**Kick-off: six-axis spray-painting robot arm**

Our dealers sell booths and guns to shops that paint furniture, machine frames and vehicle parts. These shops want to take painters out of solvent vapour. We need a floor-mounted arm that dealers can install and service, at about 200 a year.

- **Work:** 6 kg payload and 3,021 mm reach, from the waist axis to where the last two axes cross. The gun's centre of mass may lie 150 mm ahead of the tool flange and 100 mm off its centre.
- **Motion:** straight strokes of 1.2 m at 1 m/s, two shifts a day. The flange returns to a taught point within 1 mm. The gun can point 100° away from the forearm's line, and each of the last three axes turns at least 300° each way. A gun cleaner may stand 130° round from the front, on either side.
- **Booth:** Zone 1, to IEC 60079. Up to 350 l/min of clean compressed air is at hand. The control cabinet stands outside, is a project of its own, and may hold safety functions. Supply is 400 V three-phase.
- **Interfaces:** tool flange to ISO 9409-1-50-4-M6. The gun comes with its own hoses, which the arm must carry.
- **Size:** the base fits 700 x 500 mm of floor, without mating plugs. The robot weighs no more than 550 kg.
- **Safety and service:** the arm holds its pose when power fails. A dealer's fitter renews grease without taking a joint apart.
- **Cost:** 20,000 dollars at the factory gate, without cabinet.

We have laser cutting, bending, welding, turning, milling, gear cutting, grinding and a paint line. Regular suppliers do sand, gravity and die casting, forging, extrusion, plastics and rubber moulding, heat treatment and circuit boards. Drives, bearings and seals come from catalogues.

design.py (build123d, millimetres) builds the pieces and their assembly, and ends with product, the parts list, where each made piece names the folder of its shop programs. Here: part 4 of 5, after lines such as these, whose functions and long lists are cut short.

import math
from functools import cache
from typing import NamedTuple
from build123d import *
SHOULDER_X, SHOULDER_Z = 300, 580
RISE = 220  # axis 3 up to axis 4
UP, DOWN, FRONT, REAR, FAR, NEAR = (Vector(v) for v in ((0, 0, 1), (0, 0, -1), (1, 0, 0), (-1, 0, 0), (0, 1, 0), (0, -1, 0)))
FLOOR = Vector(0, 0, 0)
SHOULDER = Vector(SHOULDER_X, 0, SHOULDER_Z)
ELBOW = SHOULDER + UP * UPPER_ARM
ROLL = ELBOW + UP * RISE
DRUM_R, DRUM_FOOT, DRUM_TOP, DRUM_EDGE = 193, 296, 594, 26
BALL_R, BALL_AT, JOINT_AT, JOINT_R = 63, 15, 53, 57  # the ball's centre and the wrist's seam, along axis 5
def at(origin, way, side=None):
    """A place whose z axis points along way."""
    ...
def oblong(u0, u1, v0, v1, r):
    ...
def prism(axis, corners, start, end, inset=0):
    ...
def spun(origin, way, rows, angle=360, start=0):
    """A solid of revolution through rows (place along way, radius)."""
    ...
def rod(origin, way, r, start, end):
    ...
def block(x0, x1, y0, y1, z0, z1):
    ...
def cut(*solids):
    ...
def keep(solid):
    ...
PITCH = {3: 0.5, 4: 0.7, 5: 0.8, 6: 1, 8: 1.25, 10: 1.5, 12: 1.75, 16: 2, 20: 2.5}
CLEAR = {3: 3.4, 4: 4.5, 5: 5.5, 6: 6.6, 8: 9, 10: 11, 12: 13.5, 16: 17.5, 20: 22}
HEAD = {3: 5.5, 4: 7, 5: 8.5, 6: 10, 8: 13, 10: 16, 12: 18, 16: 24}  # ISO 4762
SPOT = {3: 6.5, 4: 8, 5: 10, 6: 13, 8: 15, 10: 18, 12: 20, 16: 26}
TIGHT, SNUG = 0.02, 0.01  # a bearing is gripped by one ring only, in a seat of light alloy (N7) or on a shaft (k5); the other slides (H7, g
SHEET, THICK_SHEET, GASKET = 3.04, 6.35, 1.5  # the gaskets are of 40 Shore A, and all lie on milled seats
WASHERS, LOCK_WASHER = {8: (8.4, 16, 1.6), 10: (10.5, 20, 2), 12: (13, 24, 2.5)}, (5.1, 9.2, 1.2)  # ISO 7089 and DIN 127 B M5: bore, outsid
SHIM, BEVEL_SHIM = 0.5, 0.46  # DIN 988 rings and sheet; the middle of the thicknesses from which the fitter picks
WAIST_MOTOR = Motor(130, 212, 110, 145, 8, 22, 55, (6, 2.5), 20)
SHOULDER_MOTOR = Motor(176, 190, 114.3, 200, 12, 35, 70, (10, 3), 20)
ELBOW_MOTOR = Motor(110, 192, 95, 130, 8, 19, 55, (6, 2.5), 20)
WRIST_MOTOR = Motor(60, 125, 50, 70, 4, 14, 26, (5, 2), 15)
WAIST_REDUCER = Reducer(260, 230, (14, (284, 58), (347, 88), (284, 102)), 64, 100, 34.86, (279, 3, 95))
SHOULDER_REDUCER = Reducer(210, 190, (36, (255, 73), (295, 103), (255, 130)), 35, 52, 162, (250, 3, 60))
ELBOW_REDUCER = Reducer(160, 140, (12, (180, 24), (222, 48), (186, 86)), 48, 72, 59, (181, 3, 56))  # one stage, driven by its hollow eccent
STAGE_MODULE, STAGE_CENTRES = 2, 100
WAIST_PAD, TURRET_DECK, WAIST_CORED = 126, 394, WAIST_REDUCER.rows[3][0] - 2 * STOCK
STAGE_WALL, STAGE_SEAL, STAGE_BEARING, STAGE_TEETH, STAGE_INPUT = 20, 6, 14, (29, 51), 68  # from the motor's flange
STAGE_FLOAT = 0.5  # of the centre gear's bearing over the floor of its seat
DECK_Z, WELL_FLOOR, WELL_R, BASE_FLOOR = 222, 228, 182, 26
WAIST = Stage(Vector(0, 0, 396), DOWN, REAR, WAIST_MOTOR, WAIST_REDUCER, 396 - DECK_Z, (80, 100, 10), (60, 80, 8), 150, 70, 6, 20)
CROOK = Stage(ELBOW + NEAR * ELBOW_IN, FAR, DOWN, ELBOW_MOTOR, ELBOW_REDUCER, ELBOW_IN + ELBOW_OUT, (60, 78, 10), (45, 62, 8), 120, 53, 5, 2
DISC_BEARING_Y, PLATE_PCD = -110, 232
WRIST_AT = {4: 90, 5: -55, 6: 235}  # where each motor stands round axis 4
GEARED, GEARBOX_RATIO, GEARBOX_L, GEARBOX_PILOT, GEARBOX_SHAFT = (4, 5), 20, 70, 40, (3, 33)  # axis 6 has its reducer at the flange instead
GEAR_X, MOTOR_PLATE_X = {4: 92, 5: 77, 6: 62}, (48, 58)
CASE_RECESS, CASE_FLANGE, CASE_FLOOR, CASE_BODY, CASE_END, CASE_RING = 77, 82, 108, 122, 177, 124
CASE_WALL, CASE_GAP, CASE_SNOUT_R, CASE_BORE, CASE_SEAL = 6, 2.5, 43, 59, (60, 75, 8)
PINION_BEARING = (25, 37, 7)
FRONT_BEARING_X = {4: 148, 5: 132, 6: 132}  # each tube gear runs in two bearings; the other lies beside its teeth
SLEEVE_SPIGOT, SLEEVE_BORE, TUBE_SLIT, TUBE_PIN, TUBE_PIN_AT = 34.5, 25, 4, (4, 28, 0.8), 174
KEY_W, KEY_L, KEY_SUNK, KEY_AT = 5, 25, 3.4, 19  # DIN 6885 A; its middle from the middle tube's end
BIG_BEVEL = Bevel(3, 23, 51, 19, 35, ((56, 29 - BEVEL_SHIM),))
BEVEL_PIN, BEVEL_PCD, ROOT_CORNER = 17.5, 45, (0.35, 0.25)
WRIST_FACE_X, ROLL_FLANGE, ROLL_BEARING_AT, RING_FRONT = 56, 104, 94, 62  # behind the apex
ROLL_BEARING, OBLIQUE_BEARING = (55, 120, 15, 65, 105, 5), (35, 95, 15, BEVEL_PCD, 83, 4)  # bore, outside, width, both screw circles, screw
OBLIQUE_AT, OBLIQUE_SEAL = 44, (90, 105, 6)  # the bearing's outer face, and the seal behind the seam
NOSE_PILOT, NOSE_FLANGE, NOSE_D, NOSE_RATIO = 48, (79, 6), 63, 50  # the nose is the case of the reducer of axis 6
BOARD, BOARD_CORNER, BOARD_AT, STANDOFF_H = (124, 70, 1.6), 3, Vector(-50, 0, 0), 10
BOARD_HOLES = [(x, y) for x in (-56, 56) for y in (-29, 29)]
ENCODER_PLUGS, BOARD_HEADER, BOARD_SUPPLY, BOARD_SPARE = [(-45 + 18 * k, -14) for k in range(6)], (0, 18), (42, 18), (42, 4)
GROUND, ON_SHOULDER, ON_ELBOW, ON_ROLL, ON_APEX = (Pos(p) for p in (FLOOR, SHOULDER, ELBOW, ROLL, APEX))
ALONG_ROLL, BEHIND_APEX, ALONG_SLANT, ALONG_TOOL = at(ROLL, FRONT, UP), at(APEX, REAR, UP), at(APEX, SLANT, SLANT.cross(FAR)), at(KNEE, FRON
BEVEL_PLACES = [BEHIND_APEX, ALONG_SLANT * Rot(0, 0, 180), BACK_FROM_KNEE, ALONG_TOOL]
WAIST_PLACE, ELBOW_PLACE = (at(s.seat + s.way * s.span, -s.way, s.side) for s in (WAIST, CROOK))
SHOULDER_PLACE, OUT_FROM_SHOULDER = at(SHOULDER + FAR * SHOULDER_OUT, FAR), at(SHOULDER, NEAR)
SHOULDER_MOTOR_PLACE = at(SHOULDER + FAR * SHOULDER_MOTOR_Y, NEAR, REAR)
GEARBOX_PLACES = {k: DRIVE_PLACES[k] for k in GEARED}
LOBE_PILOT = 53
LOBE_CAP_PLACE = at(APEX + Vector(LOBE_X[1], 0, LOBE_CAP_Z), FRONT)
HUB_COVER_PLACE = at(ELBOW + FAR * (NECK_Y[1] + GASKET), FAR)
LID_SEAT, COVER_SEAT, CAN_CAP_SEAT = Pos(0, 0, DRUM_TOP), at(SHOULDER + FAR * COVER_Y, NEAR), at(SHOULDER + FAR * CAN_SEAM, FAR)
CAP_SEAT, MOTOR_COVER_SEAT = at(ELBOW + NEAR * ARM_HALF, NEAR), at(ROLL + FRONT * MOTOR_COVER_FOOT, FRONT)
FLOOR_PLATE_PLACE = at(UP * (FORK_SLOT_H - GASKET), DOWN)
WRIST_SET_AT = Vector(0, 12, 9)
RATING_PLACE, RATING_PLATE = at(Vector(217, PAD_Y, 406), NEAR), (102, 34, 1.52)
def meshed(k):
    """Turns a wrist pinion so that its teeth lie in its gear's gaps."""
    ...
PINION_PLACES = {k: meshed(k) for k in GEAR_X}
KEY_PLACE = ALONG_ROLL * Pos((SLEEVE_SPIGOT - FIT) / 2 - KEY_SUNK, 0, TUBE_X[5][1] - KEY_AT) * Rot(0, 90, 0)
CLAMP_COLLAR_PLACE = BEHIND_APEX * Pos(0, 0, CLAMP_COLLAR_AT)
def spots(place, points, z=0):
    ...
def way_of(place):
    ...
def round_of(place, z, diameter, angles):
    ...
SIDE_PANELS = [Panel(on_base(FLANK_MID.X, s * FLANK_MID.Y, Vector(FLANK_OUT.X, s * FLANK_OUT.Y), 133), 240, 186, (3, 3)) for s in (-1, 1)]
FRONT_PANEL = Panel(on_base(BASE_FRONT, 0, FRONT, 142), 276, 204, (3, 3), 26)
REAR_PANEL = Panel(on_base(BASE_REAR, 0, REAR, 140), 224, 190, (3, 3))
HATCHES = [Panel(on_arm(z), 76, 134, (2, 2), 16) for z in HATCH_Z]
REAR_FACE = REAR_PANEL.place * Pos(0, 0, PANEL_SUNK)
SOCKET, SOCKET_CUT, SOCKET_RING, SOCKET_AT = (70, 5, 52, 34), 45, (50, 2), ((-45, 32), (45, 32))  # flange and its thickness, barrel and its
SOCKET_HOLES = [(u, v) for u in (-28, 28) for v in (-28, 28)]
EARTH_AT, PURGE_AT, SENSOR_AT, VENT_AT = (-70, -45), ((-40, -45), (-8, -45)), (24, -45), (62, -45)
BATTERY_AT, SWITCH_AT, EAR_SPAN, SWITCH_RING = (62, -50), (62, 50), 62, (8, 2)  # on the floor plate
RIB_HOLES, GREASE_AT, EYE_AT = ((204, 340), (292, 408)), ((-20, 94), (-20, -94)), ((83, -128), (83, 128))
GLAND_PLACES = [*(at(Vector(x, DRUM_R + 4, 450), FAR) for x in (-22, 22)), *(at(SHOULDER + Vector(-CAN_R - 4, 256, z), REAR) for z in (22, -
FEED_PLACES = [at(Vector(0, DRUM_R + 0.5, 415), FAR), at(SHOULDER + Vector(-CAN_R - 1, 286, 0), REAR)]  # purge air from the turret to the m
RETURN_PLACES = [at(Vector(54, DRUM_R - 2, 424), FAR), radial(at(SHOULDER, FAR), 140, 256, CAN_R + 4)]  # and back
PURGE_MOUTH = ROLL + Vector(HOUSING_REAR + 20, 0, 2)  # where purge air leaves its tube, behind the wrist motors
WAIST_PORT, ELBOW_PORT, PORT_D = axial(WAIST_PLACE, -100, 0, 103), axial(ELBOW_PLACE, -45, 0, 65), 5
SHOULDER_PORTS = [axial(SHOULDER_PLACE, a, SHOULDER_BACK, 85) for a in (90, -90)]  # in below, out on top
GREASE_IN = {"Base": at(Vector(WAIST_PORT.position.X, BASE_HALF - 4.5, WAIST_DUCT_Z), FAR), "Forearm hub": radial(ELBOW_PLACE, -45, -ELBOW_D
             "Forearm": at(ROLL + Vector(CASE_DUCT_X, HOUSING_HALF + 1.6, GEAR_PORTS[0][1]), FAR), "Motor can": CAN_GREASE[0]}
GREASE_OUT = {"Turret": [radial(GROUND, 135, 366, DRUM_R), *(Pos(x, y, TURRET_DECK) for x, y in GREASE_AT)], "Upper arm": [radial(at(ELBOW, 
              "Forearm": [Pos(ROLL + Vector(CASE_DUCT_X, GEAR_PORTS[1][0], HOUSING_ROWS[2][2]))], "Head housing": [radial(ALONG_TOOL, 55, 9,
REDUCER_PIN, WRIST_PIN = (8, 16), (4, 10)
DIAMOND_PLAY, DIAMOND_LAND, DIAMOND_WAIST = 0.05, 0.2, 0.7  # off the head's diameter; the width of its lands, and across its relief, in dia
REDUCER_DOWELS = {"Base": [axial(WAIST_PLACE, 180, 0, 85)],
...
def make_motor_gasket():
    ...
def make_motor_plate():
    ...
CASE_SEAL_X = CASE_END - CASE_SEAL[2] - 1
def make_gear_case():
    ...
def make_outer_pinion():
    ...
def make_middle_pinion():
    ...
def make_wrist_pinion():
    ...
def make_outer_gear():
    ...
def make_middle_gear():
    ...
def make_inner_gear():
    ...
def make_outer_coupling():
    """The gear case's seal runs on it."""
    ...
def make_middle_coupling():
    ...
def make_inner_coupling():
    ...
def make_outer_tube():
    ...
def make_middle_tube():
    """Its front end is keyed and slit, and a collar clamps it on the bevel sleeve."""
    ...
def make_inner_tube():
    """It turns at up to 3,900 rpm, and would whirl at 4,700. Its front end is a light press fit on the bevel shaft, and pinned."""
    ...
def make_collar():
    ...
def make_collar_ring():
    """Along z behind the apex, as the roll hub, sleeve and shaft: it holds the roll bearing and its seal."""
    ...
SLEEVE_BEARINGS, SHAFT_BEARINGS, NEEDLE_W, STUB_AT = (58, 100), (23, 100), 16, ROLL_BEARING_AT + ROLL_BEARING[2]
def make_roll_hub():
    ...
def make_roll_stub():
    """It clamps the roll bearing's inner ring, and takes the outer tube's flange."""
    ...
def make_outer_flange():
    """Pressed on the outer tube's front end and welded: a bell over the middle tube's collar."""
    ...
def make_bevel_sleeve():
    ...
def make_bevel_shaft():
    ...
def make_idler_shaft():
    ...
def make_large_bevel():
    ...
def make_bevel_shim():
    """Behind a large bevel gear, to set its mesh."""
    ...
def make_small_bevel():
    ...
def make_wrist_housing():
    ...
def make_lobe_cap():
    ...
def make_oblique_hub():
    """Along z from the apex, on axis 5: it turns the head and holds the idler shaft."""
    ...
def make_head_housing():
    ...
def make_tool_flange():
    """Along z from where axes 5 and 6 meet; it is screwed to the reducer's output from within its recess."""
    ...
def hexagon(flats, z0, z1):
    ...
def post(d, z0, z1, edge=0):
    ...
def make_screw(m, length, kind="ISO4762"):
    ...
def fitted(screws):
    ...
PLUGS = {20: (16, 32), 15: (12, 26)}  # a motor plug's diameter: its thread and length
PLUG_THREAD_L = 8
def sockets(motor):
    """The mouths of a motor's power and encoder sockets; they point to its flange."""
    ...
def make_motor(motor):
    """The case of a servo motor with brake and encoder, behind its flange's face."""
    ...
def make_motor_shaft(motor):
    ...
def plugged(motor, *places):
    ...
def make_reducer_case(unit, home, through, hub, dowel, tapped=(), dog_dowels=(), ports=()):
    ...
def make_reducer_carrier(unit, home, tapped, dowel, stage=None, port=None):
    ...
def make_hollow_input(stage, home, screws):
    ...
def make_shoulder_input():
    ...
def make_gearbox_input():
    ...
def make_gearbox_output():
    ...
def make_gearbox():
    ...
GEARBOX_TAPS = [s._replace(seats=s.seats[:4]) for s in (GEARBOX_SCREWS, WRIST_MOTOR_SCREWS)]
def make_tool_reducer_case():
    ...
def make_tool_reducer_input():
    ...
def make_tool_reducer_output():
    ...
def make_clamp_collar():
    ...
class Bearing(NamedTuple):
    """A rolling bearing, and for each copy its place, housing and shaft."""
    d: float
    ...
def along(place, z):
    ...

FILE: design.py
BEARINGS = {
    6816: Bearing(80, 100, 10, 150, [(WAIST.place(STAGE_BEARING + STAGE_FLOAT), "Turret-1", "Waist gear-1"), (along(OUT_FROM_SHOULDER, -DISC_BEARING_Y), "Bearing plate-1", "Cable disc-1")]),
    6812: Bearing(60, 78, 10, 105, [(CROOK.place(STAGE_BEARING + STAGE_FLOAT), "Upper arm-1", "Elbow gear-1")]),
    6811: Bearing(55, 72, 9, 83, [(along(ALONG_ROLL, CASE_FLOOR), "Gear case-1", "Outer gear-1")], kind="open ball bearing {}"),
    6810: Bearing(50, 65, 7, 52, [(along(ALONG_ROLL, FRONT_BEARING_X[4]), "Gear case-1", "Outer gear-1")], kind="open ball bearing {}"),
    6808: Bearing(40, 52, 7, 33, [(along(ALONG_ROLL, GEAR_X[4]), "Outer gear-1", "Middle gear-1")]),
    6807: Bearing(35, 47, 7, 29, [(along(ALONG_ROLL, FRONT_BEARING_X[5]), "Outer gear-1", "Middle gear-1"), (along(BEHIND_APEX, SLEEVE_BEARINGS[1]), "Roll hub-1", "Bevel sleeve-1")]),
    6805: Bearing(*PINION_BEARING, 22, [(along(GEARBOX_PLACES[k], CASE_FLOOR - MOTOR_PLATE_X[0]), "Gear case-1", pinion) for k, pinion in zip(GEARED, ("Outer pinion-1", "Middle pinion-1"))], "outer"),
    6804: Bearing(20, 32, 7, 18, [(along(ALONG_ROLL, MOTOR_PLATE_X[1] - 7), "Motor plate-1", "Inner gear-1")]),
    6803: Bearing(17, 26, 5, 8, [(along(ALONG_ROLL, FRONT_BEARING_X[6]), "Middle gear-1", "Inner gear-1")]),
    6907: Bearing(35, 55, 10, 74, [(along(BEHIND_APEX, SLEEVE_BEARINGS[0]), "Roll hub-1", "Bevel sleeve-1")]),
    6901: Bearing(12, 24, 6, 11, [(along(BEHIND_APEX, SHAFT_BEARINGS[1]), "Bevel sleeve-1", "Bevel shaft-1")]),
    # Behind three of the small bevel gears; the fourth sits on the reducer's input
    5901: Bearing(12, 24, NEEDLE_W, 40, [(along(place, SHAFT_BEARINGS[0]), *hosts) for place, hosts in zip(BEVEL_PLACES, (("Bevel sleeve-1", "Bevel shaft-1"), *[("Oblique hub-1", "Idler shaft-1")] * 2))],
                  kind="needle and angular ball bearing NKIA {}"),
}


def make_bearing_ring(size, outer):
    d, outside, wide, *_ = BEARINGS[size]
    high, gap = (outside - d) / 2, 0.1 * outer
    land, lip, ball = d / 2 + 0.34 * high + gap, d / 2 + 0.75 * high, 0.22 * wide + gap
    track = [(land, wide / 2 - ball), (land + 0.3 * high, wide / 2), (land, wide / 2 + ball)]  # the row of balls is drawn as one ridge
    with BuildPart() as ring_:
        if outer:
            lathed([(land, 0.3), (lip, 0.3), (lip, 0), (d / 2 + high - 0.3, 0), (d / 2 + high, 0.3), (d / 2 + high, wide - 0.3), (d / 2 + high - 0.3, wide), (lip, wide), (lip, wide - 0.3), (land, wide - 0.3), *track[::-1]])
        else:
            lathed([(d / 2, 0.3), (d / 2 + 0.3, 0), (land, 0), *track, (land, wide), (d / 2 + 0.3, wide), (d / 2, wide - 0.3)])
    return ring_.part


def rings(size, outer):
    ring_ = make_bearing_ring(size, outer)
    return [place * ring_ for place, *_ in BEARINGS[size].seats]


ROLL_BEARING_PLACE, OBLIQUE_BEARING_PLACE = along(BEHIND_APEX, ROLL_BEARING_AT), along(ALONG_SLANT, OBLIQUE_AT - OBLIQUE_BEARING[2])


def make_roller_ring(sizes, split, first, outer):
    """One ring of a crossed roller bearing with eight holes in each; the outer ones are counterbored."""
    # It is the sort whose inner ring has plain holes, not tapped ones; the counterbores there stay empty and aren't drawn
    d, outside, wide, inner_pcd, outer_pcd, m = sizes
    with BuildPart() as ring_:
        turned(0, [(outside if outer else split - 0.2, wide)], [(split + 0.2 if outer else d, wide)], 0.6)
        drilled(round_of(GROUND, wide, outer_pcd if outer else inner_pcd, (8, first)), UP, CLEAR[m], wide, flat=True)
        if outer:
            drilled(round_of(GROUND, wide, outer_pcd, (8, first)), UP, HEAD[m] + 1, m + 0.4, flat=True)
    return ring_.part


@cache
def make_seal(d, outside, wide):
    """A rotary shaft seal; its open side is on top."""
    r, high = d / 2, (outside - d) / 2
    rim = [(0.93, 0), (1, 0.1), (1, 0.9), (0.93, 1), (0.72, 1), (0.72, 0.28)]
    lip = [(0.3, 0.28), (0.36, 0.88), (0.23, 0.95), (0, 0.72), (0.2, 0.28), (0.22, 0)]
    with BuildPart() as seal:
        lathed([(r + a * high, b * wide) for a, b in rim] + [(r + a * wide, b * wide) for a, b in lip])
    return seal.part


def make_o_ring(bore, cord):
    with BuildPart() as ring_:
        Torus((bore + cord) / 2, cord / 2)
    return ring_.part


@cache
def make_pin(d, length, wall=0):
    """A dowel, or with a wall a slotted spring pin."""
    with BuildPart() as pin:
        add(post(d, 0, length, 0.1 * d))
        if wall:
            cut(post(d - 2 * wall, 0, length), block(-0.24, 0.24, -d, 0, 0, length))
    return pin.part


@cache
def make_diamond_pin(d, length):
    """Its round half is pressed in; the other is relieved along x."""
    land, waist = DIAMOND_LAND * d / 2, DIAMOND_WAIST * d / 2
    with BuildPart() as pin:
        with BuildSketch(Plane.XY.offset(length / 2)):
            Polygon((waist, 0), (land, d / 2), (-land, d / 2), (-waist, 0), (-land, -d / 2), (land, -d / 2))
        extrude(amount=length / 2)
        keep(post(d - DIAMOND_PLAY, 0, length, 0.1 * d))
        add(post(d + SNUG, 0, length, 0.1 * d) & block(-d, d, -d, d, 0, length / 2))
    return pin.part


def make_key():
    with BuildPart() as key:
        extrude(stadium(KEY_L, KEY_W), KEY_W, UP)
    return key.part


def make_circlip():
    with BuildPart() as clip:
        add([rod(Vector(0, 0.8), UP, 19.6, 0, 1.5), block(-7.5, 7.5, -21.5, -10, 0, 1.5)])
        cut(post(33, 0, 1.5), block(-2.5, 2.5, -25, 0, 0, 1.5), *[rod(Vector(x, -19), UP, 1.25, 0, 1.5) for x in (-5, 5)])
    return clip.part


def make_buffer():
    wide, length, high, sunk = BUFFER
    with BuildPart() as buffer:
        sheet(wide, length, high)
        cut(*[rod(Vector(hole), UP, d / 2, z, high) for hole in BUFFER_HOLES for d, z in ((CLEAR[8], 0), (SPOT[8], high - sunk))])
    return buffer.part


@cache
def make_clip(d):
    """DIN 3016 form A, about the middle of its loop; its two legs are drawn as one."""
    r, half = d / 2, CLAMP_T / 2
    with BuildPart() as band:
        add([post(d + 2 * CLIP_T, -half, half), block(0, r + CLIP_REACH + 6, -r - CLIP_T, CLIP_T - r, -half, half)])
        cut(post(d, -half, half), rod(Vector(r + CLIP_REACH, -r), FAR, 2.65, -2, 2))
    return band.part


@cache
def make_eye_bolt():
    """DIN 580 M16."""
    with BuildPart() as bolt:
        add(spun(FLOOR, UP, [(-27, 6.8), (-25.8, 8), (0, 8), (0, 17.5), (5.4, 17.5), (12, 4)]))
        with Locations(Location((0, 0, 30.5), (90, 0, 0))):
            Torus(24.5, 7)
    return bolt.part


FITTINGS = {  # thread, pitch, its length, spanner size, the hexagon's height, diameter and height of the body, bore
    "Grease nipple": (8, 1, 5.5, 9, 3, 6.5, 10.5, 2), "Waist nipple": (16, 1.5, 8, 17, 4, 6.5, 11.5, 2), "Cable gland": (25, 1.5, 8, 30, 7, 29, 27, 11), "Purge union": (16, 1, 18, 19, 6, 15, 20, 6), "Return union": (16, 1, 8, 21, 6, 19, 26, 9),
    "Air union": (10, 1, 8, 14, 6, 13.5, 20, 6), "Relief valve": (25, 1.5, 22, 32, 8, 30, 34, 16), "Sensor socket": (16, 1.5, 12, 19, 4, 12, 16, 0), "Standoff": (3, 0.5, 6, 5.5, STANDOFF_H, 4, STANDOFF_H, 0)}


@cache
def make_fitting(name):
    d, _, deep, flats, high, body, top, bore = FITTINGS[name]
    with BuildPart() as fitting:
        add([post(d, -deep, 1, 0.1 * d), hexagon(flats, 0, high), post(body, 0.5, top, 0.08 * body)])
        if bore or name == "Standoff":
            cut(post(bore, -deep, high if name == "Relief valve" else top) if bore else post(d, top - deep, top))
    return fitting.part


@cache
def make_grease_plug():
    """DIN 906 M8 x 1; its taper is left out."""
    with BuildPart() as plug:
        add(post(8, -8, 0, 0.6))
        cut(hexagon(4, -4, 0))
    return plug.part


@cache
def make_washer(bore, outside, thick, split=0):
    with BuildPart() as washer:
        add(post(outside, 0, thick))
        cut(post(bore, 0, thick), *[block(0, outside, -split / 2, split / 2, 0, thick) for _ in range(split > 0)])
    return washer.part


SOCKET_BACK = 20


def face_groove(bore, cord):
    return post(bore + 2.5 * cord, 0, 0.8 * cord) - post(bore - 0.2, 0, cord)


@cache
def make_socket():
    square, flange, barrel, high = SOCKET
    contacts = [(0, 0), *((p.X, p.Y) for n in (1, 2, 3) for p in round_of(GROUND, 0, 11 * n, (6 * n, 0)))]
    with BuildPart() as socket:
        sheet(square, square, flange)
        add([post(barrel, 1, high, 1), post(SOCKET_CUT - 1, -SOCKET_BACK, 1, 0.5)])
        cut(post(barrel - 8, high - 14, high), face_groove(*SOCKET_RING), *[rod(Vector(p), UP, 1.2, high - 22, high) for p in contacts])
        lasered(SOCKET_HOLES, CLEAR[4])
    return socket.part


@cache
def make_earth_terminal():
    with BuildPart() as terminal:
        add([post(10, 0, TERMINAL_T), block(0, 12, -2.5, 2.5, 0, TERMINAL_T), rod(UP * 3, FRONT, 3, 10, 22)])
        cut(post(5.3, 0, TERMINAL_T))
    return terminal.part


def on_ears(body):
    with BuildPart() as unit:
        add([body, Solid.extrude(stadium(EAR_SPAN + 12, 12), UP * EAR_SCREWS.grip)])
        lasered([(s * EAR_SPAN / 2, 0) for s in (1, -1)], CLEAR[4])
    return unit.part


def make_battery():
    return on_ears(prism("z", oblong(-25, 25, -18, 18, 4), 0, 22))


def make_pressure_switch():
    """Its reference port is underneath, inside an O-ring's groove."""
    with BuildPart() as switch:
        add(on_ears(post(46, 0, 28, 2)))
        cut(face_groove(*SWITCH_RING), post(3, 0, 6))
    return switch.part


# ---------------------------------------------------------------- harness
POWER_D, WRIST_POWER_D, ENCODER_D, PURGE_D, RETURN_D, CORE_LANE, RIM_LANE = 10, 7, 6, 8, 12, 8.5, 16
SHEATHED_D = 9  # the shoulder's encoder lead runs in the open from the turret to the can, and has a heavy sheath
WAIST_MOTOR_PLACE, ELBOW_MOTOR_PLACE = WAIST.place(0, STAGE_CENTRES, 90), CROOK.place(0, STAGE_CENTRES)
WRIST_LINES = {"wrist air": (PURGE_D, 0, 0), **{f"{kind} {axis}": (d, CORE_LANE, 120 * axis + turn) for axis in WRIST_AT for kind, d, turn in (("power", WRIST_POWER_D, 0), ("encoder", ENCODER_D, 60))}}

LANES = {**WRIST_LINES, "power 3": (POWER_D, RIM_LANE, 30), "encoder 3": (ENCODER_D, RIM_LANE, -30), "power 2": (POWER_D, RIM_LANE, 90), "power 1": (POWER_D, RIM_LANE, 150),
         "encoder 1": (ENCODER_D, RIM_LANE, 240), "encoder 2": (SHEATHED_D, RIM_LANE, 204), "can air": (PURGE_D, RIM_LANE, 270)}  # each line's diameter, and its radius and angle in the bundle


def on(body, *points, home=FLOOR):
    """Corners of a way; a fourth number is the radius of the bend."""
    return [(body, home + Vector(tuple(p)[:3]), (*p, 0)[3]) for p in points]


def turns(corners):
    """Each corner with the directions in which a cable comes and goes."""
    ways = [(b[1] - a[1]).normalized() for a, b in zip(corners, corners[1:])]
    return [(*corner, come, go) for corner, come, go in zip(corners, ways[:1] + ways, ways + ways[-1:])]


def laid(d, finish, *corners):
    """A cable through corners; those without a radius are rounded to a little over three diameters."""
    through = []
    for body, p, r, come, go in turns(corners):
        run = (r or 3.2 * d) * math.tan(math.radians(come.get_angle(go)) / 2)
        through += [[body, p - come * run, come], [body, p + go * run, go]] if run > 1 else [[body, p, (come + go).normalized()]]
    return {"d": d, "finish": finish, "through": through}


def abreast(corners, offset):
    """One lane of a bundle: the corners, shifted by an offset that bends with them."""
    lane = []
    for body, p, r, come, go in turns(corners):
        mitre = (come + go).normalized()
        lane.append((body, p + offset - come * (offset.dot(mitre) / come.dot(mitre)), r and r - offset.dot((go - come * go.dot(come)).normalized())))
        offset -= mitre * (2 * offset.dot(mitre))
    return lane


def frame_at_end(corners, side):
    """The place of a bundle's last corner, with the side that it has at its first."""
    *_, (_, p, _, way, _) = turns(corners)
    return at(p, way, abreast(corners, side)[-1][1] - p)


def lane(name, corners, side):
    """A line's way in a bundle; its angle counts from side."""
    _, r, angle = LANES[name]
    return abreast(corners, side.rotate(Axis((0, 0, 0), corners[1][1] - corners[0][1]), angle) * r)


def plug_ends(motor, place):
    return [(place * Pos(p + UP * PLUGS[motor.plug][1])).position for p in sockets(motor)]


# From clip to clip there are 0.84 m for the waist's 141 degrees, 0.79 for the shoulder's 110 and 0.95 for the elbow's 80; the cables bear 180 a metre.
WAIST_WAY = [*on("base", CLIPS[0].centre, (0, 0, CLIPS[0].centre.Z, 60), (0, 0, DECK_Z)), *on("turret", (0, 0, TURRET_DECK), (0, 0, 556, 48), (-40, -92, 556, 48), (-50, -96, 485, 48), (-52, -128, 428, 48), CLIPS[1].centre)]
BRANCH_WAY = on("turret", CLIPS[1].centre, (85, -128, 428, 48), (85, 0, 428))
SHOULDER_WAY = [*on("turret", CLIPS[1].centre, (72, -128, 428, 48), (92, -118, 524, 48), (180, -158, 550, 48), (SHOULDER_X, -158, SHOULDER_Z, 32)),
                *on("upper arm", (0, -28, 0, 48), (-47, -28, 220, 48), home=SHOULDER), *on("upper arm", CLIPS[2].centre, CLIPS[3].centre)]
ELBOW_WAY = [*on("upper arm", (0, -60, 0), home=ELBOW), *on("forearm", (0, 90, 0), (0, 165, 0, 31), (24, 155, 90, 31), (31, 148, 126, 31), (MOTOR_PLATE_X[0] - 15, 68, RISE + 2, 31), home=ELBOW), *on("forearm", CLIPS[4].centre)]
BASE_SIDE = Plane(frame_at_end(WAIST_WAY[::-1], UP)).x_dir
CLAMP_PLACES = [along(place, -CLAMP_T / 2) for place in (at(CLIPS[0].centre, FRONT, BASE_SIDE), at(CLIPS[1].centre, FRONT, UP), frame_at_end(SHOULDER_WAY[:-1], UP), frame_at_end(SHOULDER_WAY, UP), frame_at_end(ELBOW_WAY, UP))]


def inside(spot, deep):
    """A point behind the connector plate."""
    return spots(REAR_FACE, [spot], -deep)[0]


def to_turret(name):
    """A line from its socket, union or plug on the board to the turret's clip."""
    trunk, (kind, axis) = lane(name, WAIST_WAY, BASE_SIDE), name.split()
    first = trunk[0][1]
    if kind == "encoder":
        start, low = spots(BOARD_PLACE, [ENCODER_PLUGS[int(axis) - 1]], 12)[0], first.Z - 48
        return on("base", start, (start.X, start.Y, low), (-125, first.Y, low), (first.X - 40, first.Y, low), first + REAR * 40) + trunk
    start = inside(SOCKET_AT[0], SOCKET_BACK) + first - CLIPS[0].centre if kind == "power" else inside(PURGE_AT[kind == "wrist"], FITTINGS["Purge union"][2])
    return on("base", start, start + FRONT * 22, first + REAR * 28) + trunk


def to_elbow(name):
    """On to the upper arm's second clip, and a little beyond."""
    way = to_turret(name) + lane(name, SHOULDER_WAY, UP)[1:]
    return way + on("upper arm", way[-1][1] + UP * 24)


def to_wrist(name):
    """On past either side of the elbow motor, through the tube on axis 3 and up the forearm's neck to the motor plate's clip."""
    neck_ = lane(name, ELBOW_WAY, UP)
    x, _, z = neck_[0][1] - ELBOW
    wide, y = math.copysign(62, x + z / 10 - 0.1) * (1 + CORE_LANE / 62 * (abs(x) < 1)), -42 - CORE_LANE * (z < -1)
    return to_elbow(name) + on("upper arm", (wide, y, -185), (wide, y, z), (wide, -50 - abs(wide), z), (x, -50 - abs(wide), z), home=ELBOW) + neck_


def harness():
    cables = []
    for k, (kind, finish) in enumerate((("power", "orange rubber"), ("encoder", "green rubber"))):
        d, branch = LANES[f"{kind} 1"][0], lambda name: to_turret(name) + lane(name, BRANCH_WAY, UP)[1:]
        way, end, z = branch(f"{kind} 1"), plug_ends(WAIST_MOTOR, WAIST_MOTOR_PLACE)[1 - k], (415, 404)[k]
        cables.append(laid(d, finish, *way, *on("turret", (way[-1][1].X, end.Y, z), (end.X, end.Y, z), end)))
        way, out, into, end = branch(f"{kind} 2"), GLAND_PLACES[k].position, GLAND_PLACES[2 + k].position, plug_ends(SHOULDER_MOTOR, SHOULDER_MOTOR_PLACE)[k]
        conduit = on("turret", (way[-1][1].X, 60 + 30 * k, 440 + 14 * k), (out.X, 125 + 15 * k, out.Z), (out.X, into.Y, out.Z), (out.X, into.Y, into.Z), (end.X, into.Y, into.Z), end)
        cables.append(laid(LANES[f"{kind} 2"][0], "black rubber", *way, *conduit))
        end = plug_ends(ELBOW_MOTOR, ELBOW_MOTOR_PLACE)[k]
        cables.append(laid(d, finish, *to_elbow(f"{kind} 3"), *on("upper arm", end + FAR * 45, end)))
        for axis, place in WRIST_MOTOR_PLACES.items():
            way, end = to_wrist(f"{kind} {axis}"), plug_ends(WRIST_MOTOR, place)[k]
            x, _, z = way[-1][1]
            last = ((x, min(end.Y, 6), z), end + FRONT * 25) if axis in GEARED else ((x, 6, z), (x, end.Y, end.Z))
            cables.append(laid(LANES[f"{kind} {axis}"][0], finish, *way, *on("forearm", *last, end)))
    way = to_wrist("wrist air")
    cables.append(laid(PURGE_D, "blue plastic", *way, *on("forearm", (way[-1][1].X - ROLL.X, 0, 2), PURGE_MOUTH - ROLL, home=ROLL)))
    way, union = branch("can air"), spots(FEED_PLACES[0], [(0, 0)], -FITTINGS["Purge union"][2])[0]
    cables.append(laid(PURGE_D, "blue plastic", *way, *on("turret", (way[-1][1].X, 70, 428), union + NEAR * 30, union)))
    out, into = (spots(place, [(0, 0)], FITTINGS[name][6])[0] for place, name in zip(FEED_PLACES, ("Purge union", "Air union")))
    cables.append(laid(PURGE_D, "black plastic", *on("turret", out, (out.X, into.Y, out.Z), (out.X, into.Y, into.Z), into)))
    out, into = (spots(place, [(0, 0)], FITTINGS["Return union"][6])[0] for place in RETURN_PLACES)
    cables.append(laid(RETURN_D, "black plastic", *on("turret", out, (out.X, into.Y, out.Z), into + way_of(RETURN_PLACES[1]) * 60, into)))
    signal, sensor, vent = inside(SOCKET_AT[1], SOCKET_BACK), inside(SENSOR_AT, FITTINGS["Sensor socket"][2]), inside(VENT_AT, FITTINGS["Relief valve"][2]) + UP * 10
    header, cell = spots(BOARD_PLACE, [BOARD_HEADER, BOARD_SUPPLY], 12)
    battery, switch = spots(INSIDE_FLOOR, [BATTERY_AT], 22)[0], spots(INSIDE_FLOOR, [SWITCH_AT], 28)[0]
    cables.append(laid(10, "grey rubber", *on("base", signal, signal + FRONT * 45, (header.X, -80, 75), (header.X, header.Y, 75), header)))
    for colour, side in (("red", NEAR * 1.25), ("black", FAR * 1.25)):
        cables.append(laid(1.6, f"{colour} rubber", *on("base", battery + side * 6, battery + side * 6 + UP * 22, (cell.X, cell.Y + side.Y, battery.Z + 22), cell + side)))
    cables.append(laid(4, "blue rubber", *on("base", switch, switch + UP * 20, (-60, 80, 60), (-270, 60, 60), sensor + Vector(40, 2, -2), sensor + Vector(0, 2, -2))))
    cables.append(laid(4, "blue rubber", *on("base", vent, vent + FRONT * 20, sensor + Vector(30, -2, 2), sensor + Vector(0, -2, 2))))
    for side, place, bend in zip((FAR, NEAR, (FAR + DOWN).normalized()), EARTH_PLACES, ((54, 0, 42), (70, 0, 8), (70, 0, 40))):
        earth = inside(SOCKET_AT[0], SOCKET_BACK) + side * 19
        cables.append(laid(4, "yellow rubber", *on("base", earth, earth + FRONT * 26, *((place * Pos(p)).position for p in (bend, (38, 0, 3), (22, 0, 3))))))
    return cables


# ---------------------------------------------------------------- names and steps for the product
ORANGE = "#ff5a28 paint"
# The aluminium castings come from the foundry heat-treated to T6, for which the shop has no step
IRON, CAST, LIGHT, PLATE, GEAR, SHAFT = "ductile iron", "aluminium A356", "aluminium 6061-T6", "mild steel S235", "case-hardening steel 16MnCr5", "alloy steel 42CrMo4"
TUBING, SHIM_STEEL, RUBBER = "structural steel S355", "steel DC01", "rubber NBR"
STRAIN_WAVE = f"strain wave reducer size 17, {NOSE_RATIO} to 1, 16 N m, with input shaft and crossed roller output bearing, sealed and filled with grease"
TUBE_GEARS = ("outer gear", "middle gear", "inner gear")
PINIONS, TUBES = ("Outer pinion", "Middle pinion", "Wrist pinion"), ("Outer", "Middle", "Inner")
AXES = ("waist", "shoulder", "elbow", "forearm roll", "oblique roll", "tool roll")
PAINTED = [*PANEL_SCREWS, HATCH_SCREWS, LID_SCREWS, RATING_SCREWS, COVER_SCREWS, CAN_CAP_SCREWS, CAP_SCREWS, HUB_COVER_SCREWS, REAR_COVER_SCREWS, COLLAR_SCREWS, COLLAR_LOW_SCREWS, RING_SCREWS, HEAD_SCREWS, NOSE_SCREWS, LOBE_CAP_SCREWS]  # heads that are painted over


def copies(name, count=1):
    return [f"{name}-{k + 1}" for k in range(count)]


def named(*things):
    """The names of copies: a piece's first, the one named, or all screws of a pattern."""
    names = []
    for thing in things:
        names += copies(thing.name, len(thing.seats)) if isinstance(thing, Screws) else named(*thing) if isinstance(thing, list) else [thing if thing[0] == "@" or "-" in thing else thing + "-1"]
    return names


def made(material, finish, *names):
    return {name: {"folder": name.lower().replace(" ", "_"), "material": material, "finish": finish} for name in names}


def unit(bought, finish, parts, material="steel"):
    """The parts of a bought unit: for each its grams and its threads."""
    return {name: {"bought": bought, "material": material, "finish": finish, "grams": grams, **({"threads": threads} if threads else {})} for name, (grams, *threads) in parts.items()}


def thread(d, pitch, start, end, male=False):
    return {"male": male, "d": d, "pitch": pitch, "from": start, "to": end}


def taps(home, *patterns):
    found = []
    for screws in patterns:
        points, way = local([p - screws.way * screws.grip for p in screws.seats], screws.way, home)
        found += [thread(screws.m, PITCH[screws.m], p, p - way * tap_depth(screws)) for p in points]
    return found


def servo(name, motor, rating, grams):
    mouths = [thread(PLUGS[motor.plug][0], 1, p, p + UP * PLUG_THREAD_L, True) for p in sockets(motor)]
    shaft = round(motor.shaft**2 * (motor.reach + 20) / 155)
    return unit(f"AC servo motor {rating}, {motor.square} flange, 24 V brake, {'safety-rated ' * (motor != WRIST_MOTOR)}17-bit absolute encoder", "black paint", {name: (grams - shaft, *mouths), name + " shaft": (shaft,)})


def fitting(name, bought, grams, material="brass", finish="nickel", *more):
    d, pitch, deep, *_ = FITTINGS[name]
    return unit(bought, finish, {name: (grams, thread(d, pitch, FLOOR, DOWN * deep, True), *more)}, material)


def put(way, travel, *things):
    return {"put": named(*things), "from": way, "travel": travel}


def screwed(*patterns):
    return [put(screws.way, screws.length + 5, screws) for screws in patterns]


def group(name, first, *steps):
    return {"group": name, "steps": [{"put": named(first)}, *steps]}


def bearing(size, k=1):
    return [f"Bearing {size} {side} ring-{k}" for side in ("outer", "inner")]


def hinge(name, carrier, centre, axis, span=None, moves=None):
    return {"name": name, "type": "hinge", "on": carrier, "moves": moves or name, "at": centre, "axis": axis, **({"range": span} if span else {})}


def couple(follows, drive, ratio, *between, **more):
    return {"follows": follows, "drive": drive, "ratio": ratio, "between": named(*between), **more}


def drive(joint, motor, k, rated, peak, speed, **more):
    return {"joint": joint, "by": [f"{motor}-{k}", f"{motor} shaft-{k}"], "rated": rated, "peak": peak, "speed": speed, "brake": True, **more}


def move(angles, seconds, **more):
    return {"move": dict(zip(AXES, angles)), "seconds": seconds, **more}


# Two strokes of 1.2 m at 1 m/s across an upright panel, 250 apart, with the flange square to it; then the gun points down at its cleaner, behind the robot.
STROKES = [(15, 18, 4, 134, -30, -116), (7, 15, 7, 114, -26, -100), (-2, 14, 6, 90, -24, -79), (-10, 15, 4, 68, -25, -57), (-18, 18, -1, 51, -29, -39),
           (-18, 21, 7, 65, -38, -49), (-10, 18, 11, 79, -36, -63), (-2, 17, 13, 95, -35, -78), (7, 18, 13, 112, -37, -91), (15, 21, 10, 128, -39, -103)]
AT_CLEANER = (-140, 2, 35, 73, 62, -109)


if __name__ == "__main__":
    side_panel, side_gasket, hatch, hatch_gasket = make_side_panel(), make_side_gasket(), make_hatch(), make_hatch_gasket()
    wrist_motor, wrist_motor_shaft, gearbox = make_motor(WRIST_MOTOR), make_motor_shaft(WRIST_MOTOR), make_gearbox()
    gearbox_input, gearbox_output, waist_buffer = make_gearbox_input(), make_gearbox_output(), make_waist_buffer()
    large_bevel, small_bevel, bevel_shim = make_large_bevel(), make_small_bevel(), make_bevel_shim()
    waist_clamp, shoulder_clamp = make_waist_clamp(), make_shoulder_clamp()
    waist_rotor, elbow_rotor = (stage.place(0, STAGE_CENTRES, 180 + 180 / stage.pinion) for stage in (WAIST, CROOK))
    *tube_rings, lobe_ring = [(bore - 3, 2) for bore in (WAIST_REDUCER.bore, ELBOW_REDUCER.bore, LOBE_PILOT)]
    reducer_dowels = [place for places in REDUCER_DOWELS.values() for place in places]

    assembly = Compound(children=[
        GROUND * make_base(),  # Base-1
        *[panel.place * side_gasket for panel in SIDE_PANELS],  # Side gasket
        *[along(panel.place, GASKET) * side_panel for panel in SIDE_PANELS],  # Side panel
        FRONT_PANEL.place * make_front_gasket(),  # Front gasket-1
        along(FRONT_PANEL.place, GASKET) * make_front_panel(),  # Front panel-1
        REAR_PANEL.place * make_rear_gasket(),  # Rear gasket-1
        along(REAR_PANEL.place, GASKET) * make_connector_plate(),  # Connector plate-1
        *fitted(PANEL_SCREWS[0]),  # Near panel screw
        *fitted(PANEL_SCREWS[1]),  # Far panel screw
        *fitted(PANEL_SCREWS[2]),  # Front panel screw
        *fitted(PANEL_SCREWS[3]),  # Rear panel screw
        REAR_FACE * Pos(SOCKET_AT[0]) * make_socket(),  # Power socket-1
        REAR_FACE * Pos(SOCKET_AT[1]) * make_socket(),  # Signal socket-1
        *[REAR_FACE * Pos(*p, 0.4 * SOCKET_RING[1]) * make_o_ring(*SOCKET_RING) for p in SOCKET_AT],  # Socket ring
        *fitted(SOCKET_SCREWS),  # Socket screw
        *[place * make_fitting("Purge union") for place in (*(REAR_FACE * Pos(p) for p in PURGE_AT), FEED_PLACES[0])],  # Purge union
        REAR_FACE * Pos(SENSOR_AT) * make_fitting("Sensor socket"),  # Sensor socket-1
        REAR_FACE * Pos(VENT_AT) * make_fitting("Relief valve"),  # Relief valve-1
        *[place * make_earth_terminal() for place in EARTH_PLACES],  # Earth terminal
        *[along(place, TERMINAL_T) * make_washer(*LOCK_WASHER, 0.4) for place in EARTH_PLACES],  # Lock washer
        *fitted(EARTH_SCREWS[0]),  # Plate earth screw
        *fitted(EARTH_SCREWS[1]),  # Base earth screw
        *fitted(EARTH_SCREWS[2]),  # Floor earth screw
        *fitted(EARTH_SCREWS[3]),  # Outside earth screw
        along(FLOOR_PLATE_PLACE, -GASKET) * make_floor_gasket(),  # Floor gasket-1
        FLOOR_PLATE_PLACE * make_floor_plate(),  # Floor plate-1
        *fitted(FLOOR_SCREWS),  # Floor plate screw
        *[BOARD_PLACE * Pos(u, v, -STANDOFF_H) * make_fitting("Standoff") for u, v in BOARD_HOLES],  # Standoff
        BOARD_PLACE * make_encoder_board(),  # Encoder board-1
        *fitted(BOARD_SCREWS),  # Board screw
        INSIDE_FLOOR * Pos(BATTERY_AT) * make_battery(),  # Battery-1
        INSIDE_FLOOR * Pos(SWITCH_AT) * make_pressure_switch(),  # Pressure switch-1
        INSIDE_FLOOR * Pos(*SWITCH_AT, 0.4 * SWITCH_RING[1]) * make_o_ring(*SWITCH_RING),  # Switch ring-1
        *fitted(EAR_SCREWS),  # Ear screw
        *[place * waist_buffer for place in WAIST_BUFFER_PLACES],  # Waist buffer
        BUFFER_PLACE * make_buffer(),  # Buffer-1
        *fitted(BUFFER_SCREWS[0]),  # Waist buffer screw
        *fitted(BUFFER_SCREWS[1]),  # Shoulder buffer screw
        *[along(place, -REDUCER_PIN[1] / 2) * make_diamond_pin(*REDUCER_PIN) for place in reducer_dowels],  # Reducer dowel
        *[place * waist_clamp for place in CLAMP_PLACES[:2]],  # Waist clamp
        *[place * shoulder_clamp for place in CLAMP_PLACES[2:4]],  # Shoulder clamp
        CLAMP_PLACES[4] * make_elbow_clamp(),  # Elbow clamp-1
        *[clip.place * make_clip(clip.d) for clip in CLIPS[:4]],  # Clip
        CLIPS[4].place * make_clip(CLIPS[4].d),  # Small clip-1
        *fitted(CLIP_SCREWS[0]),  # Base clip screw
        *fitted(CLIP_SCREWS[1]),  # Turret clip screw
        *fitted(CLIP_SCREWS[2]),  # Lower clip screw
        *fitted(CLIP_SCREWS[3]),  # Upper clip screw
        *fitted(CLIP_SCREWS[4]),  # Plate clip screw

        WAIST_PLACE * make_reducer_carrier(WAIST_REDUCER, WAIST_PLACE, [WAIST_CARRIER, WAIST_TUBE], reducer_dowels[0], WAIST, WAIST_PORT),  # Waist reducer carrier-1
        WAIST_PLACE * make_reducer_case(WAIST_REDUCER, WAIST_PLACE, [WAIST_FLANGE], WAIST.hub, reducer_dowels[1], [], DOG_DOWELS),  # Waist reducer case-1
        WAIST_PLACE * make_hollow_input(WAIST, WAIST_PLACE, WAIST_GEAR),  # Waist reducer input-1
        along(WAIST_PLACE, WAIST_REDUCER.seal[2]) * make_o_ring(*WAIST_REDUCER.seal[:2]),  # Waist reducer ring-1
        *fitted(WAIST_CARRIER),  # Waist carrier screw
        *fitted(WAIST_CASE),  # Waist case screw
        DOG_PLACE * make_stop_dog(),  # Stop dog-1
        along(DOG_DOWELS[0], -DOG_PIN[1] / 2) * make_pin(DOG_PIN[0] + SNUG, DOG_PIN[1]),  # Dog dowel-1
        along(DOG_DIAMOND, -DOG_PIN[1] / 2) * make_diamond_pin(*DOG_PIN),  # Dog diamond pin-1
        *fitted(WAIST_DOG),  # Stop dog screw
        *fitted(WAIST_WINGS),  # Dog wing screw
        WAIST_PLACE * make_waist_tube(),  # Waist tube-1
        along(WAIST_PLACE, 5.4) * make_o_ring(*tube_rings[0]),  # Waist tube ring-1
        *fitted(WAIST_TUBE),  # Waist tube screw
        WAIST.place(STAGE_SEAL) * make_seal(*WAIST.seal),  # Waist seal-1
        WAIST.place() * make_waist_gear(),  # Waist gear-1
        *fitted(WAIST_GEAR),  # Waist gear screw
        WAIST_MOTOR_PLACE * make_motor(WAIST_MOTOR),  # Waist motor-1
        waist_rotor * make_motor_shaft(WAIST_MOTOR),  # Waist motor shaft-1
        waist_rotor * make_waist_pinion(),  # Waist pinion-1
        *[rotor * at(Vector(0, motor.shaft / 2 + 8, STAGE_SET_AT), FAR) * make_screw(6, 8, "ISO4026") for rotor, motor in ((waist_rotor, WAIST_MOTOR), (elbow_rotor, ELBOW_MOTOR))],  # Pinion set screw
        *fitted(WAIST_MOTOR_SCREWS),  # Waist motor screw
        *plugged(WAIST_MOTOR, WAIST_MOTOR_PLACE) + plugged(SHOULDER_MOTOR, SHOULDER_MOTOR_PLACE) + plugged(ELBOW_MOTOR, ELBOW_MOTOR_PLACE),  # Motor plug

        GROUND * make_turret(),  # Turret-1
        LID_SEAT * make_lid_gasket(),  # Lid gasket-1
        GROUND * make_turret_lid(),  # Turret lid-1
        *fitted(LID_SCREWS),  # Lid screw
        *[at(Vector(x, y, DRUM_TOP), UP, FAR) * make_eye_bolt() for x, y in EYE_AT],  # Eye bolt

        GREASE_IN["Base"] * make_fitting("Waist nipple"),  # Waist nipple-1
        *[GREASE_IN[host] * make_fitting("Grease nipple") for host in ("Forearm hub", "Forearm", "Motor can")],  # Grease nipple
        *[place * make_grease_plug() for places in GREASE_OUT.values() for place in places],  # Grease plug
        FEED_PLACES[1] * make_fitting("Air union"),  # Air union-1
        *[place * make_fitting("Return union") for place in RETURN_PLACES],  # Return union
        *[place * make_fitting("Cable gland") for place in GLAND_PLACES],  # Cable gland
        RATING_PLACE * make_rating_plate(),  # Rating plate-1
        *fitted(RATING_SCREWS),  # Rating plate screw
        COVER_SEAT * make_shoulder_gasket(),  # Shoulder gasket-1
        GROUND * make_shoulder_cover(),  # Shoulder cover-1
        *fitted(COVER_SCREWS),  # Shoulder cover screw
        SHOULDER_PLACE * make_reducer_carrier(SHOULDER_REDUCER, SHOULDER_PLACE, [SHOULDER_OUTPUT], reducer_dowels[3]),  # Shoulder reducer carrier-1
        SHOULDER_PLACE * make_reducer_case(SHOULDER_REDUCER, SHOULDER_PLACE, [SHOULDER_CASE], SHOULDER_REDUCER.sleeve, reducer_dowels[2], [CAN_SCREWS], ports=SHOULDER_PORTS),  # Shoulder reducer case-1
        SHOULDER_PLACE * make_shoulder_input(),  # Shoulder reducer input-1
        along(SHOULDER_PLACE, SHOULDER_REDUCER.seal[2]) * make_o_ring(*SHOULDER_REDUCER.seal[:2]),  # Shoulder reducer ring-1
        *fitted(SHOULDER_CASE),  # Shoulder case screw
        *[place * make_washer(*WASHERS[12]) for place in SHOULDER_SEATS.places],  # Shoulder washer
        *fitted(SHOULDER_OUTPUT),  # Shoulder output screw
        ON_SHOULDER * make_motor_can(),  # Motor can-1
        *[place * make_washer(*WASHERS[8]) for place in CAN_SEATS.places],  # Can washer
        *fitted(CAN_SCREWS),  # Motor can screw
        SHOULDER_MOTOR_PLACE * make_motor(SHOULDER_MOTOR),  # Shoulder motor-1
        SHOULDER_MOTOR_PLACE * Rot(0, 0, 180) * make_motor_shaft(SHOULDER_MOTOR),  # Shoulder motor shaft-1
        *fitted(SHOULDER_MOTOR_SCREWS),  # Shoulder motor screw
        CAN_CAP_SEAT * make_can_gasket(),  # Can gasket-1
        ON_SHOULDER * make_can_cap(),  # Can cap-1
        *fitted(CAN_CAP_SCREWS),  # Can cap screw
        OUT_FROM_SHOULDER * make_cable_disc(),  # Cable disc-1
        *fitted(DISC_SCREWS),  # Cable disc screw
        OUT_FROM_SHOULDER * make_bearing_plate(),  # Bearing plate-1
        *fitted(PLATE_SCREWS),  # Bearing plate screw
        *[place * make_seal(80, 100, 10) for place in (along(OUT_FROM_SHOULDER, 13 - DISC_BEARING_Y), along(BEHIND_APEX, RING_FRONT + 4))],  # Large seal

        ON_SHOULDER * make_upper_arm(),  # Upper arm-1
        *[panel.place * hatch_gasket for panel in HATCHES],  # Hatch gasket
        *[along(panel.place, GASKET) * hatch for panel in HATCHES],  # Hatch
        *fitted(HATCH_SCREWS),  # Hatch screw
        ELBOW_PLACE * make_reducer_carrier(ELBOW_REDUCER, ELBOW_PLACE, [ELBOW_OUTPUT, ELBOW_TUBE], reducer_dowels[5], CROOK, ELBOW_PORT),  # Elbow reducer carrier-1
        ELBOW_PLACE * make_reducer_case(ELBOW_REDUCER, ELBOW_PLACE, [ELBOW_CASE], CROOK.hub, reducer_dowels[4]),  # Elbow reducer case-1
        ELBOW_PLACE * make_hollow_input(CROOK, ELBOW_PLACE, ELBOW_GEAR),  # Elbow reducer input-1
        along(ELBOW_PLACE, ELBOW_REDUCER.seal[2]) * make_o_ring(*ELBOW_REDUCER.seal[:2]),  # Elbow reducer ring-1
        *fitted(ELBOW_CASE),  # Elbow case screw
        *[place * make_washer(*WASHERS[10]) for place in ELBOW_SEATS.places],  # Elbow washer
        *fitted(ELBOW_OUTPUT),  # Elbow output screw
        ELBOW_PLACE * make_elbow_tube(),  # Elbow tube-1
        along(ELBOW_PLACE, 5.4) * make_o_ring(*tube_rings[1]),  # Elbow tube ring-1
        *fitted(ELBOW_TUBE),  # Elbow tube screw
        CROOK.place(STAGE_SEAL) * make_seal(*CROOK.seal),  # Elbow seal-1
        CROOK.place() * make_elbow_gear(),  # Elbow gear-1
        *fitted(ELBOW_GEAR),  # Elbow gear screw
        ELBOW_MOTOR_PLACE * make_motor(ELBOW_MOTOR),  # Elbow motor-1
        elbow_rotor * make_motor_shaft(ELBOW_MOTOR),  # Elbow motor shaft-1
        elbow_rotor * make_elbow_pinion(),  # Elbow pinion-1
        *fitted(ELBOW_MOTOR_SCREWS),  # Elbow motor screw
        CAP_SEAT * make_elbow_gasket(),  # Elbow gasket-1
        ON_ELBOW * make_elbow_cap(),  # Elbow cap-1
        *fitted(CAP_SCREWS),  # Elbow cap screw

        ON_ROLL * make_forearm(),  # Forearm-1
        along(HUB_COVER_PLACE, -GASKET) * make_hub_gasket(),  # Hub gasket-1
        HUB_COVER_PLACE * make_hub_cover(),  # Hub cover-1
        *fitted(HUB_COVER_SCREWS),  # Hub cover screw
        MOTOR_COVER_SEAT * make_motor_gasket(),  # Motor gasket-1
        ON_ROLL * make_motor_cover(),  # Motor cover-1
        *fitted(REAR_COVER_SCREWS),  # Motor cover screw
        ON_ROLL * make_gear_case(),  # Gear case-1
        along(ALONG_ROLL, CASE_SEAL_X + CASE_SEAL[2]) * Rot(180, 0, 0) * make_seal(*CASE_SEAL),  # Case seal-1
        *[at(p + FRONT * 8, REAR) * make_pin(*CASE_PIN) for p in CASE_DOWELS],  # Case dowel
        ON_ROLL * make_motor_plate(),  # Motor plate-1
        *fitted(MOTOR_PLATE_SCREWS),  # Motor plate screw
        *[at(p + REAR * 8, FRONT) * make_pin(6, 16) for p in COLLAR_DOWELS],  # Dowel
        *[place * gearbox for place in GEARBOX_PLACES.values()],  # Gearbox
        *[place * gearbox_input for place in GEARBOX_PLACES.values()],  # Gearbox input
        *[meshed(k) * gearbox_output for k in GEARBOX_PLACES],  # Gearbox output
        *fitted(GEARBOX_SCREWS),  # Gearbox screw
        *[place * wrist_motor for place in WRIST_MOTOR_PLACES.values()],  # Wrist motor
        *[(place if k in GEARED else PINION_PLACES[k]) * wrist_motor_shaft for k, place in WRIST_MOTOR_PLACES.items()],  # Wrist motor shaft
        *plugged(WRIST_MOTOR, *WRIST_MOTOR_PLACES.values()),  # Wrist motor plug
        *fitted(WRIST_MOTOR_SCREWS),  # Wrist motor screw
        PINION_PLACES[4] * make_outer_pinion(),  # Outer pinion-1
        PINION_PLACES[5] * make_middle_pinion(),  # Middle pinion-1
        PINION_PLACES[6] * make_wrist_pinion(),  # Wrist pinion-1
        *[place * at(WRIST_SET_AT, FAR) * make_screw(4, 5, "ISO4026") for place in PINION_PLACES.values()],  # Wrist set screw
        ALONG_ROLL * make_outer_gear(),  # Outer gear-1
        ALONG_ROLL * make_middle_gear(),  # Middle gear-1
        ALONG_ROLL * make_inner_gear(),  # Inner gear-1
        ALONG_ROLL * make_outer_coupling(),  # Outer coupling-1
        ALONG_ROLL * make_middle_coupling(),  # Middle coupling-1
        ALONG_ROLL * make_inner_coupling(),  # Inner coupling-1
        ALONG_ROLL * make_outer_tube(),  # Outer tube-1
        ALONG_ROLL * make_middle_tube(),  # Middle tube-1
        ALONG_ROLL * make_inner_tube(),  # Inner tube-1
        BEHIND_APEX * make_outer_flange(),  # Outer flange-1
        *fitted(BELL_SCREWS),  # Outer flange screw
        KEY_PLACE * make_key(),  # Key-1
        CLAMP_COLLAR_PLACE * make_clamp_collar(),  # Clamp collar-1
        *fitted(CLAMP_SCREW),  # Clamp collar screw
        BEHIND_APEX * at(Vector(0, -TUBE_PIN[1] / 2, TUBE_PIN_AT), FAR) * make_pin(*TUBE_PIN),  # Tube pin-1

        ON_ROLL * make_collar(),  # Collar-1
        *fitted(COLLAR_SCREWS),  # Collar screw
        *fitted(COLLAR_LOW_SCREWS),  # Collar side screw
        BEHIND_APEX * make_collar_ring(),  # Collar ring-1
        *fitted(RING_SCREWS),  # Collar ring screw
        ROLL_BEARING_PLACE * make_roller_ring(ROLL_BEARING, 85, 22.5, True),  # Roll bearing outer ring-1
        ROLL_BEARING_PLACE * make_roller_ring(ROLL_BEARING, 85, 22.5, False),  # Roll bearing inner ring-1
        *fitted(ROLL_OUTER),  # Roll bearing screw
        BEHIND_APEX * make_roll_hub(),  # Roll hub-1
        BEHIND_APEX * make_roll_stub(),  # Roll stub-1
        *fitted(ROLL_INNER),  # Roll hub screw
        ON_APEX * make_wrist_housing(),  # Wrist housing-1
        *fitted(WRIST_SCREWS),  # Wrist housing screw
        *[along(place, -WRIST_PIN[1] / 2) * make_pin(*WRIST_PIN) for place in WRIST_DOWELS.values()],  # Wrist dowel
        LOBE_CAP_PLACE * make_lobe_cap(),  # Lobe cap-1
        along(LOBE_CAP_PLACE, -4) * make_o_ring(*lobe_ring),  # Lobe cap ring-1
        *fitted(LOBE_CAP_SCREWS),  # Lobe cap screw
        BEHIND_APEX * make_bevel_sleeve(),  # Bevel sleeve-1
        along(BEHIND_APEX, SLEEVE_BEARINGS[1] + 7) * make_circlip(),  # Circlip-1
        *fitted(SLEEVE_SCREWS),  # Sleeve gear screw
        BEHIND_APEX * make_bevel_shaft(),  # Bevel shaft-1
        *[place * large_bevel for place in BEVEL_PLACES[:2]],  # Large bevel
        *[place * small_bevel for place in BEVEL_PLACES],  # Small bevel
        *[along(place, BIG_BEVEL.hub[0][1]) * bevel_shim for place in BEVEL_PLACES[:2]],  # Bevel shim
        *[place * make_washer(12, 18, SHIM) for place in (*(along(p, SHAFT_BEARINGS[0] - SHIM) for p in BEVEL_PLACES), along(BEHIND_APEX, SHAFT_BEARINGS[1] + 6))],  # Shim
        *[place * at(Vector(0, -10, BEVEL_PIN), FAR) * make_pin(4, 20, 0.8) for place in BEVEL_PLACES],  # Spring pin
        OBLIQUE_BEARING_PLACE * make_roller_ring(OBLIQUE_BEARING, 66, 0, True),  # Oblique bearing outer ring-1
        OBLIQUE_BEARING_PLACE * make_roller_ring(OBLIQUE_BEARING, 66, 22.5, False),  # Oblique bearing inner ring-1
        *fitted(OBLIQUE_OUTER),  # Oblique bearing screw
        along(ALONG_SLANT, JOINT_AT) * Rot(180, 0, 0) * make_seal(*OBLIQUE_SEAL),  # Oblique seal-1
        ALONG_SLANT * make_oblique_hub(),  # Oblique hub-1
        *fitted(OBLIQUE_GEAR),  # Oblique gear screw
        *fitted(OBLIQUE_INNER),  # Oblique hub screw
        ALONG_SLANT * make_idler_shaft(),  # Idler shaft-1
        ON_APEX * make_head_housing(),  # Head housing-1
        *fitted(HEAD_SCREWS),  # Head screw
        ALONG_TOOL * make_tool_reducer_case(),  # Tool reducer case-1
        ALONG_TOOL * make_tool_reducer_input(),  # Tool reducer input-1
        ALONG_TOOL * make_tool_reducer_output(),  # Tool reducer output-1
        *fitted(NOSE_SCREWS),  # Nose screw
        ALONG_TOOL * make_tool_flange(),  # Tool flange-1
        *fitted(FLANGE_SCREWS),  # Tool flange screw

        *rings(6816, True),  # Bearing 6816 outer ring
        *rings(6816, False),  # Bearing 6816 inner ring
        *rings(6812, True),  # Bearing 6812 outer ring
        *rings(6812, False),  # Bearing 6812 inner ring
        *rings(6811, True),  # Bearing 6811 outer ring
        *rings(6811, False),  # Bearing 6811 inner ring
        *rings(6810, True),  # Bearing 6810 outer ring
        *rings(6810, False),  # Bearing 6810 inner ring
        *rings(6808, True),  # Bearing 6808 outer ring
        *rings(6808, False),  # Bearing 6808 inner ring
        *rings(6807, True),  # Bearing 6807 outer ring
        *rings(6807, False),  # Bearing 6807 inner ring
        *rings(6805, True),  # Bearing 6805 outer ring
        *rings(6805, False),  # Bearing 6805 inner ring
        *rings(6804, True),  # Bearing 6804 outer ring
        *rings(6804, False),  # Bearing 6804 inner ring
        *rings(6803, True),  # Bearing 6803 outer ring
        *rings(6803, False),  # Bearing 6803 inner ring
        *rings(6907, True),  # Bearing 6907 outer ring
        *rings(6907, False),  # Bearing 6907 inner ring
        *rings(6901, True),  # Bearing 6901 outer ring
        *rings(6901, False),  # Bearing 6901 inner ring
        *rings(5901, True),  # Bearing 5901 outer ring
        *rings(5901, False),  # Bearing 5901 inner ring
    ])

    screw_patterns = [s for s in (*globals().values(), *BUFFER_SCREWS, *PANEL_SCREWS, *EARTH_SCREWS, *CLIP_SCREWS) if isinstance(s, Screws) and s.name]
    pieces = {
        **made(IRON, ORANGE, "Base", "Turret", "Stop dog"),
        **made(CAST, ORANGE, "Turret lid", "Shoulder cover", "Motor can", "Can cap", "Upper arm", "Elbow cap", "Forearm", "Motor cover", "Collar", "Wrist housing", "Head housing"),
        **made(CAST, "aluminium", "Gear case"),
        **made(PLATE, ORANGE, "Side panel", "Front panel", "Connector plate", "Floor plate", "Hatch", "Hub cover", "Rating plate", "Waist buffer"),
        **made(RUBBER, "black rubber", "Side gasket", "Front gasket", "Rear gasket", "Floor gasket", "Hatch gasket", "Lid gasket", "Shoulder gasket", "Can gasket", "Elbow gasket", "Hub gasket", "Motor gasket"),
        **made(RUBBER, "black rubber", "Waist clamp", "Shoulder clamp", "Elbow clamp"),
        **made(LIGHT, ORANGE, "Collar ring", "Lobe cap"),
        **made(LIGHT, "aluminium", "Cable disc", "Bearing plate", "Motor plate"),
        **made(GEAR, "ground steel", "Waist gear", "Waist pinion", "Elbow gear", "Elbow pinion", *PINIONS, "Outer gear", "Middle gear", "Inner gear", *(f"{tube} coupling" for tube in TUBES), "Large bevel", "Small bevel"),
        **made(SHAFT, "ground steel", "Waist tube", "Elbow tube"),
        **made(SHAFT, "bright steel", "Roll hub", "Roll stub", "Bevel sleeve", "Bevel shaft", "Idler shaft", "Oblique hub"),
        **made(SHAFT, "blackened steel", "Tool flange"),
        **made(TUBING, "bright steel", *(f"{tube} tube" for tube in TUBES), "Outer flange"),
        **made(SHIM_STEEL, "bright steel", "Bevel shim"),
        **made("FR4", "green", "Encoder board"),
        **{s.name: {"bought": f"{s.kind} M{s.m}x{s.length}", "finish": ORANGE if s in PAINTED else "blackened steel"} for s in screw_patterns},
        **servo("Waist motor", WAIST_MOTOR, "400 V 3 kW 14.3 N m", 13000),
        **servo("Shoulder motor", SHOULDER_MOTOR, "400 V 4 kW 19.1 N m", 19000),
        **servo("Elbow motor", ELBOW_MOTOR, "400 V 2 kW 6.4 N m", 8000),
        **servo("Wrist motor", WRIST_MOTOR, "400 V 400 W 1.27 N m", 1700),
        **unit("hollow cycloidal reducer, 34.86 to 1, 1960 N m, with main bearings, output seal, grease port and pin holes", "bright steel", {"Waist reducer case": (24000,), "Waist reducer carrier": (27000, *taps(WAIST_PLACE, WAIST_CARRIER, WAIST_TUBE)), "Waist reducer input": (5000, *taps(WAIST_PLACE, WAIST_GEAR))}),
        **unit("cycloidal reducer, 162 to 1, 3724 N m, with main bearings, sealed and filled with grease, two grease ports in the rear face", "bright steel", {"Shoulder reducer case": (18000, *taps(SHOULDER_PLACE, CAN_SCREWS)), "Shoulder reducer carrier": (25400, *taps(SHOULDER_PLACE, SHOULDER_OUTPUT)), "Shoulder reducer input": (600,)}),
        **unit("single-stage hollow cycloidal reducer, 222 x 86, 59 to 1, 800 N m, with main bearings, output seal and grease port", "bright steel", {"Elbow reducer case": (9500,), "Elbow reducer carrier": (9000, *taps(ELBOW_PLACE, ELBOW_OUTPUT, ELBOW_TUBE)), "Elbow reducer input": (2500, *taps(ELBOW_PLACE, ELBOW_GEAR))}),
        **unit("planetary gearbox size 60, 20 to 1, 44 N m, 3 minutes of arc, keyed output shaft 14 x 30", "black paint", {"Gearbox": (850, *taps(GEARBOX_PLACES[4], *GEARBOX_TAPS)), "Gearbox input": (100,), "Gearbox output": (120,)}),
        **unit(STRAIN_WAVE, ORANGE, {"Tool reducer case": (430,)}),
        **unit(STRAIN_WAVE, "bright steel", {"Tool reducer input": (90,), "Tool reducer output": (180, *taps(ALONG_TOOL, FLANGE_SCREWS))}),
        **unit("one-piece clamp collar 38.1 x 60 x 15, for an M6 screw", "blackened steel", {"Clamp collar": (185, *taps(CLAMP_COLLAR_PLACE, CLAMP_SCREW))}),
        **unit("crossed roller ring 55 x 120 x 15, sealed, through holes in both rings", "ground steel", {"Roll bearing outer ring": (630,), "Roll bearing inner ring": (370,)}, "bearing steel"),
        **unit("crossed roller ring 35 x 95 x 15, sealed, through holes in both rings", "ground steel", {"Oblique bearing outer ring": (380,), "Oblique bearing inner ring": (240,)}, "bearing steel"),
        **{name: part for size, b in BEARINGS.items() for name, part in unit(f"{b.kind.format(size)}, {b.d} x {b.outside} x {b.wide}", "ground steel", {f"Bearing {size} outer ring": (0.65 * b.grams,), f"Bearing {size} inner ring": (0.35 * b.grams,)}, "bearing steel").items()},
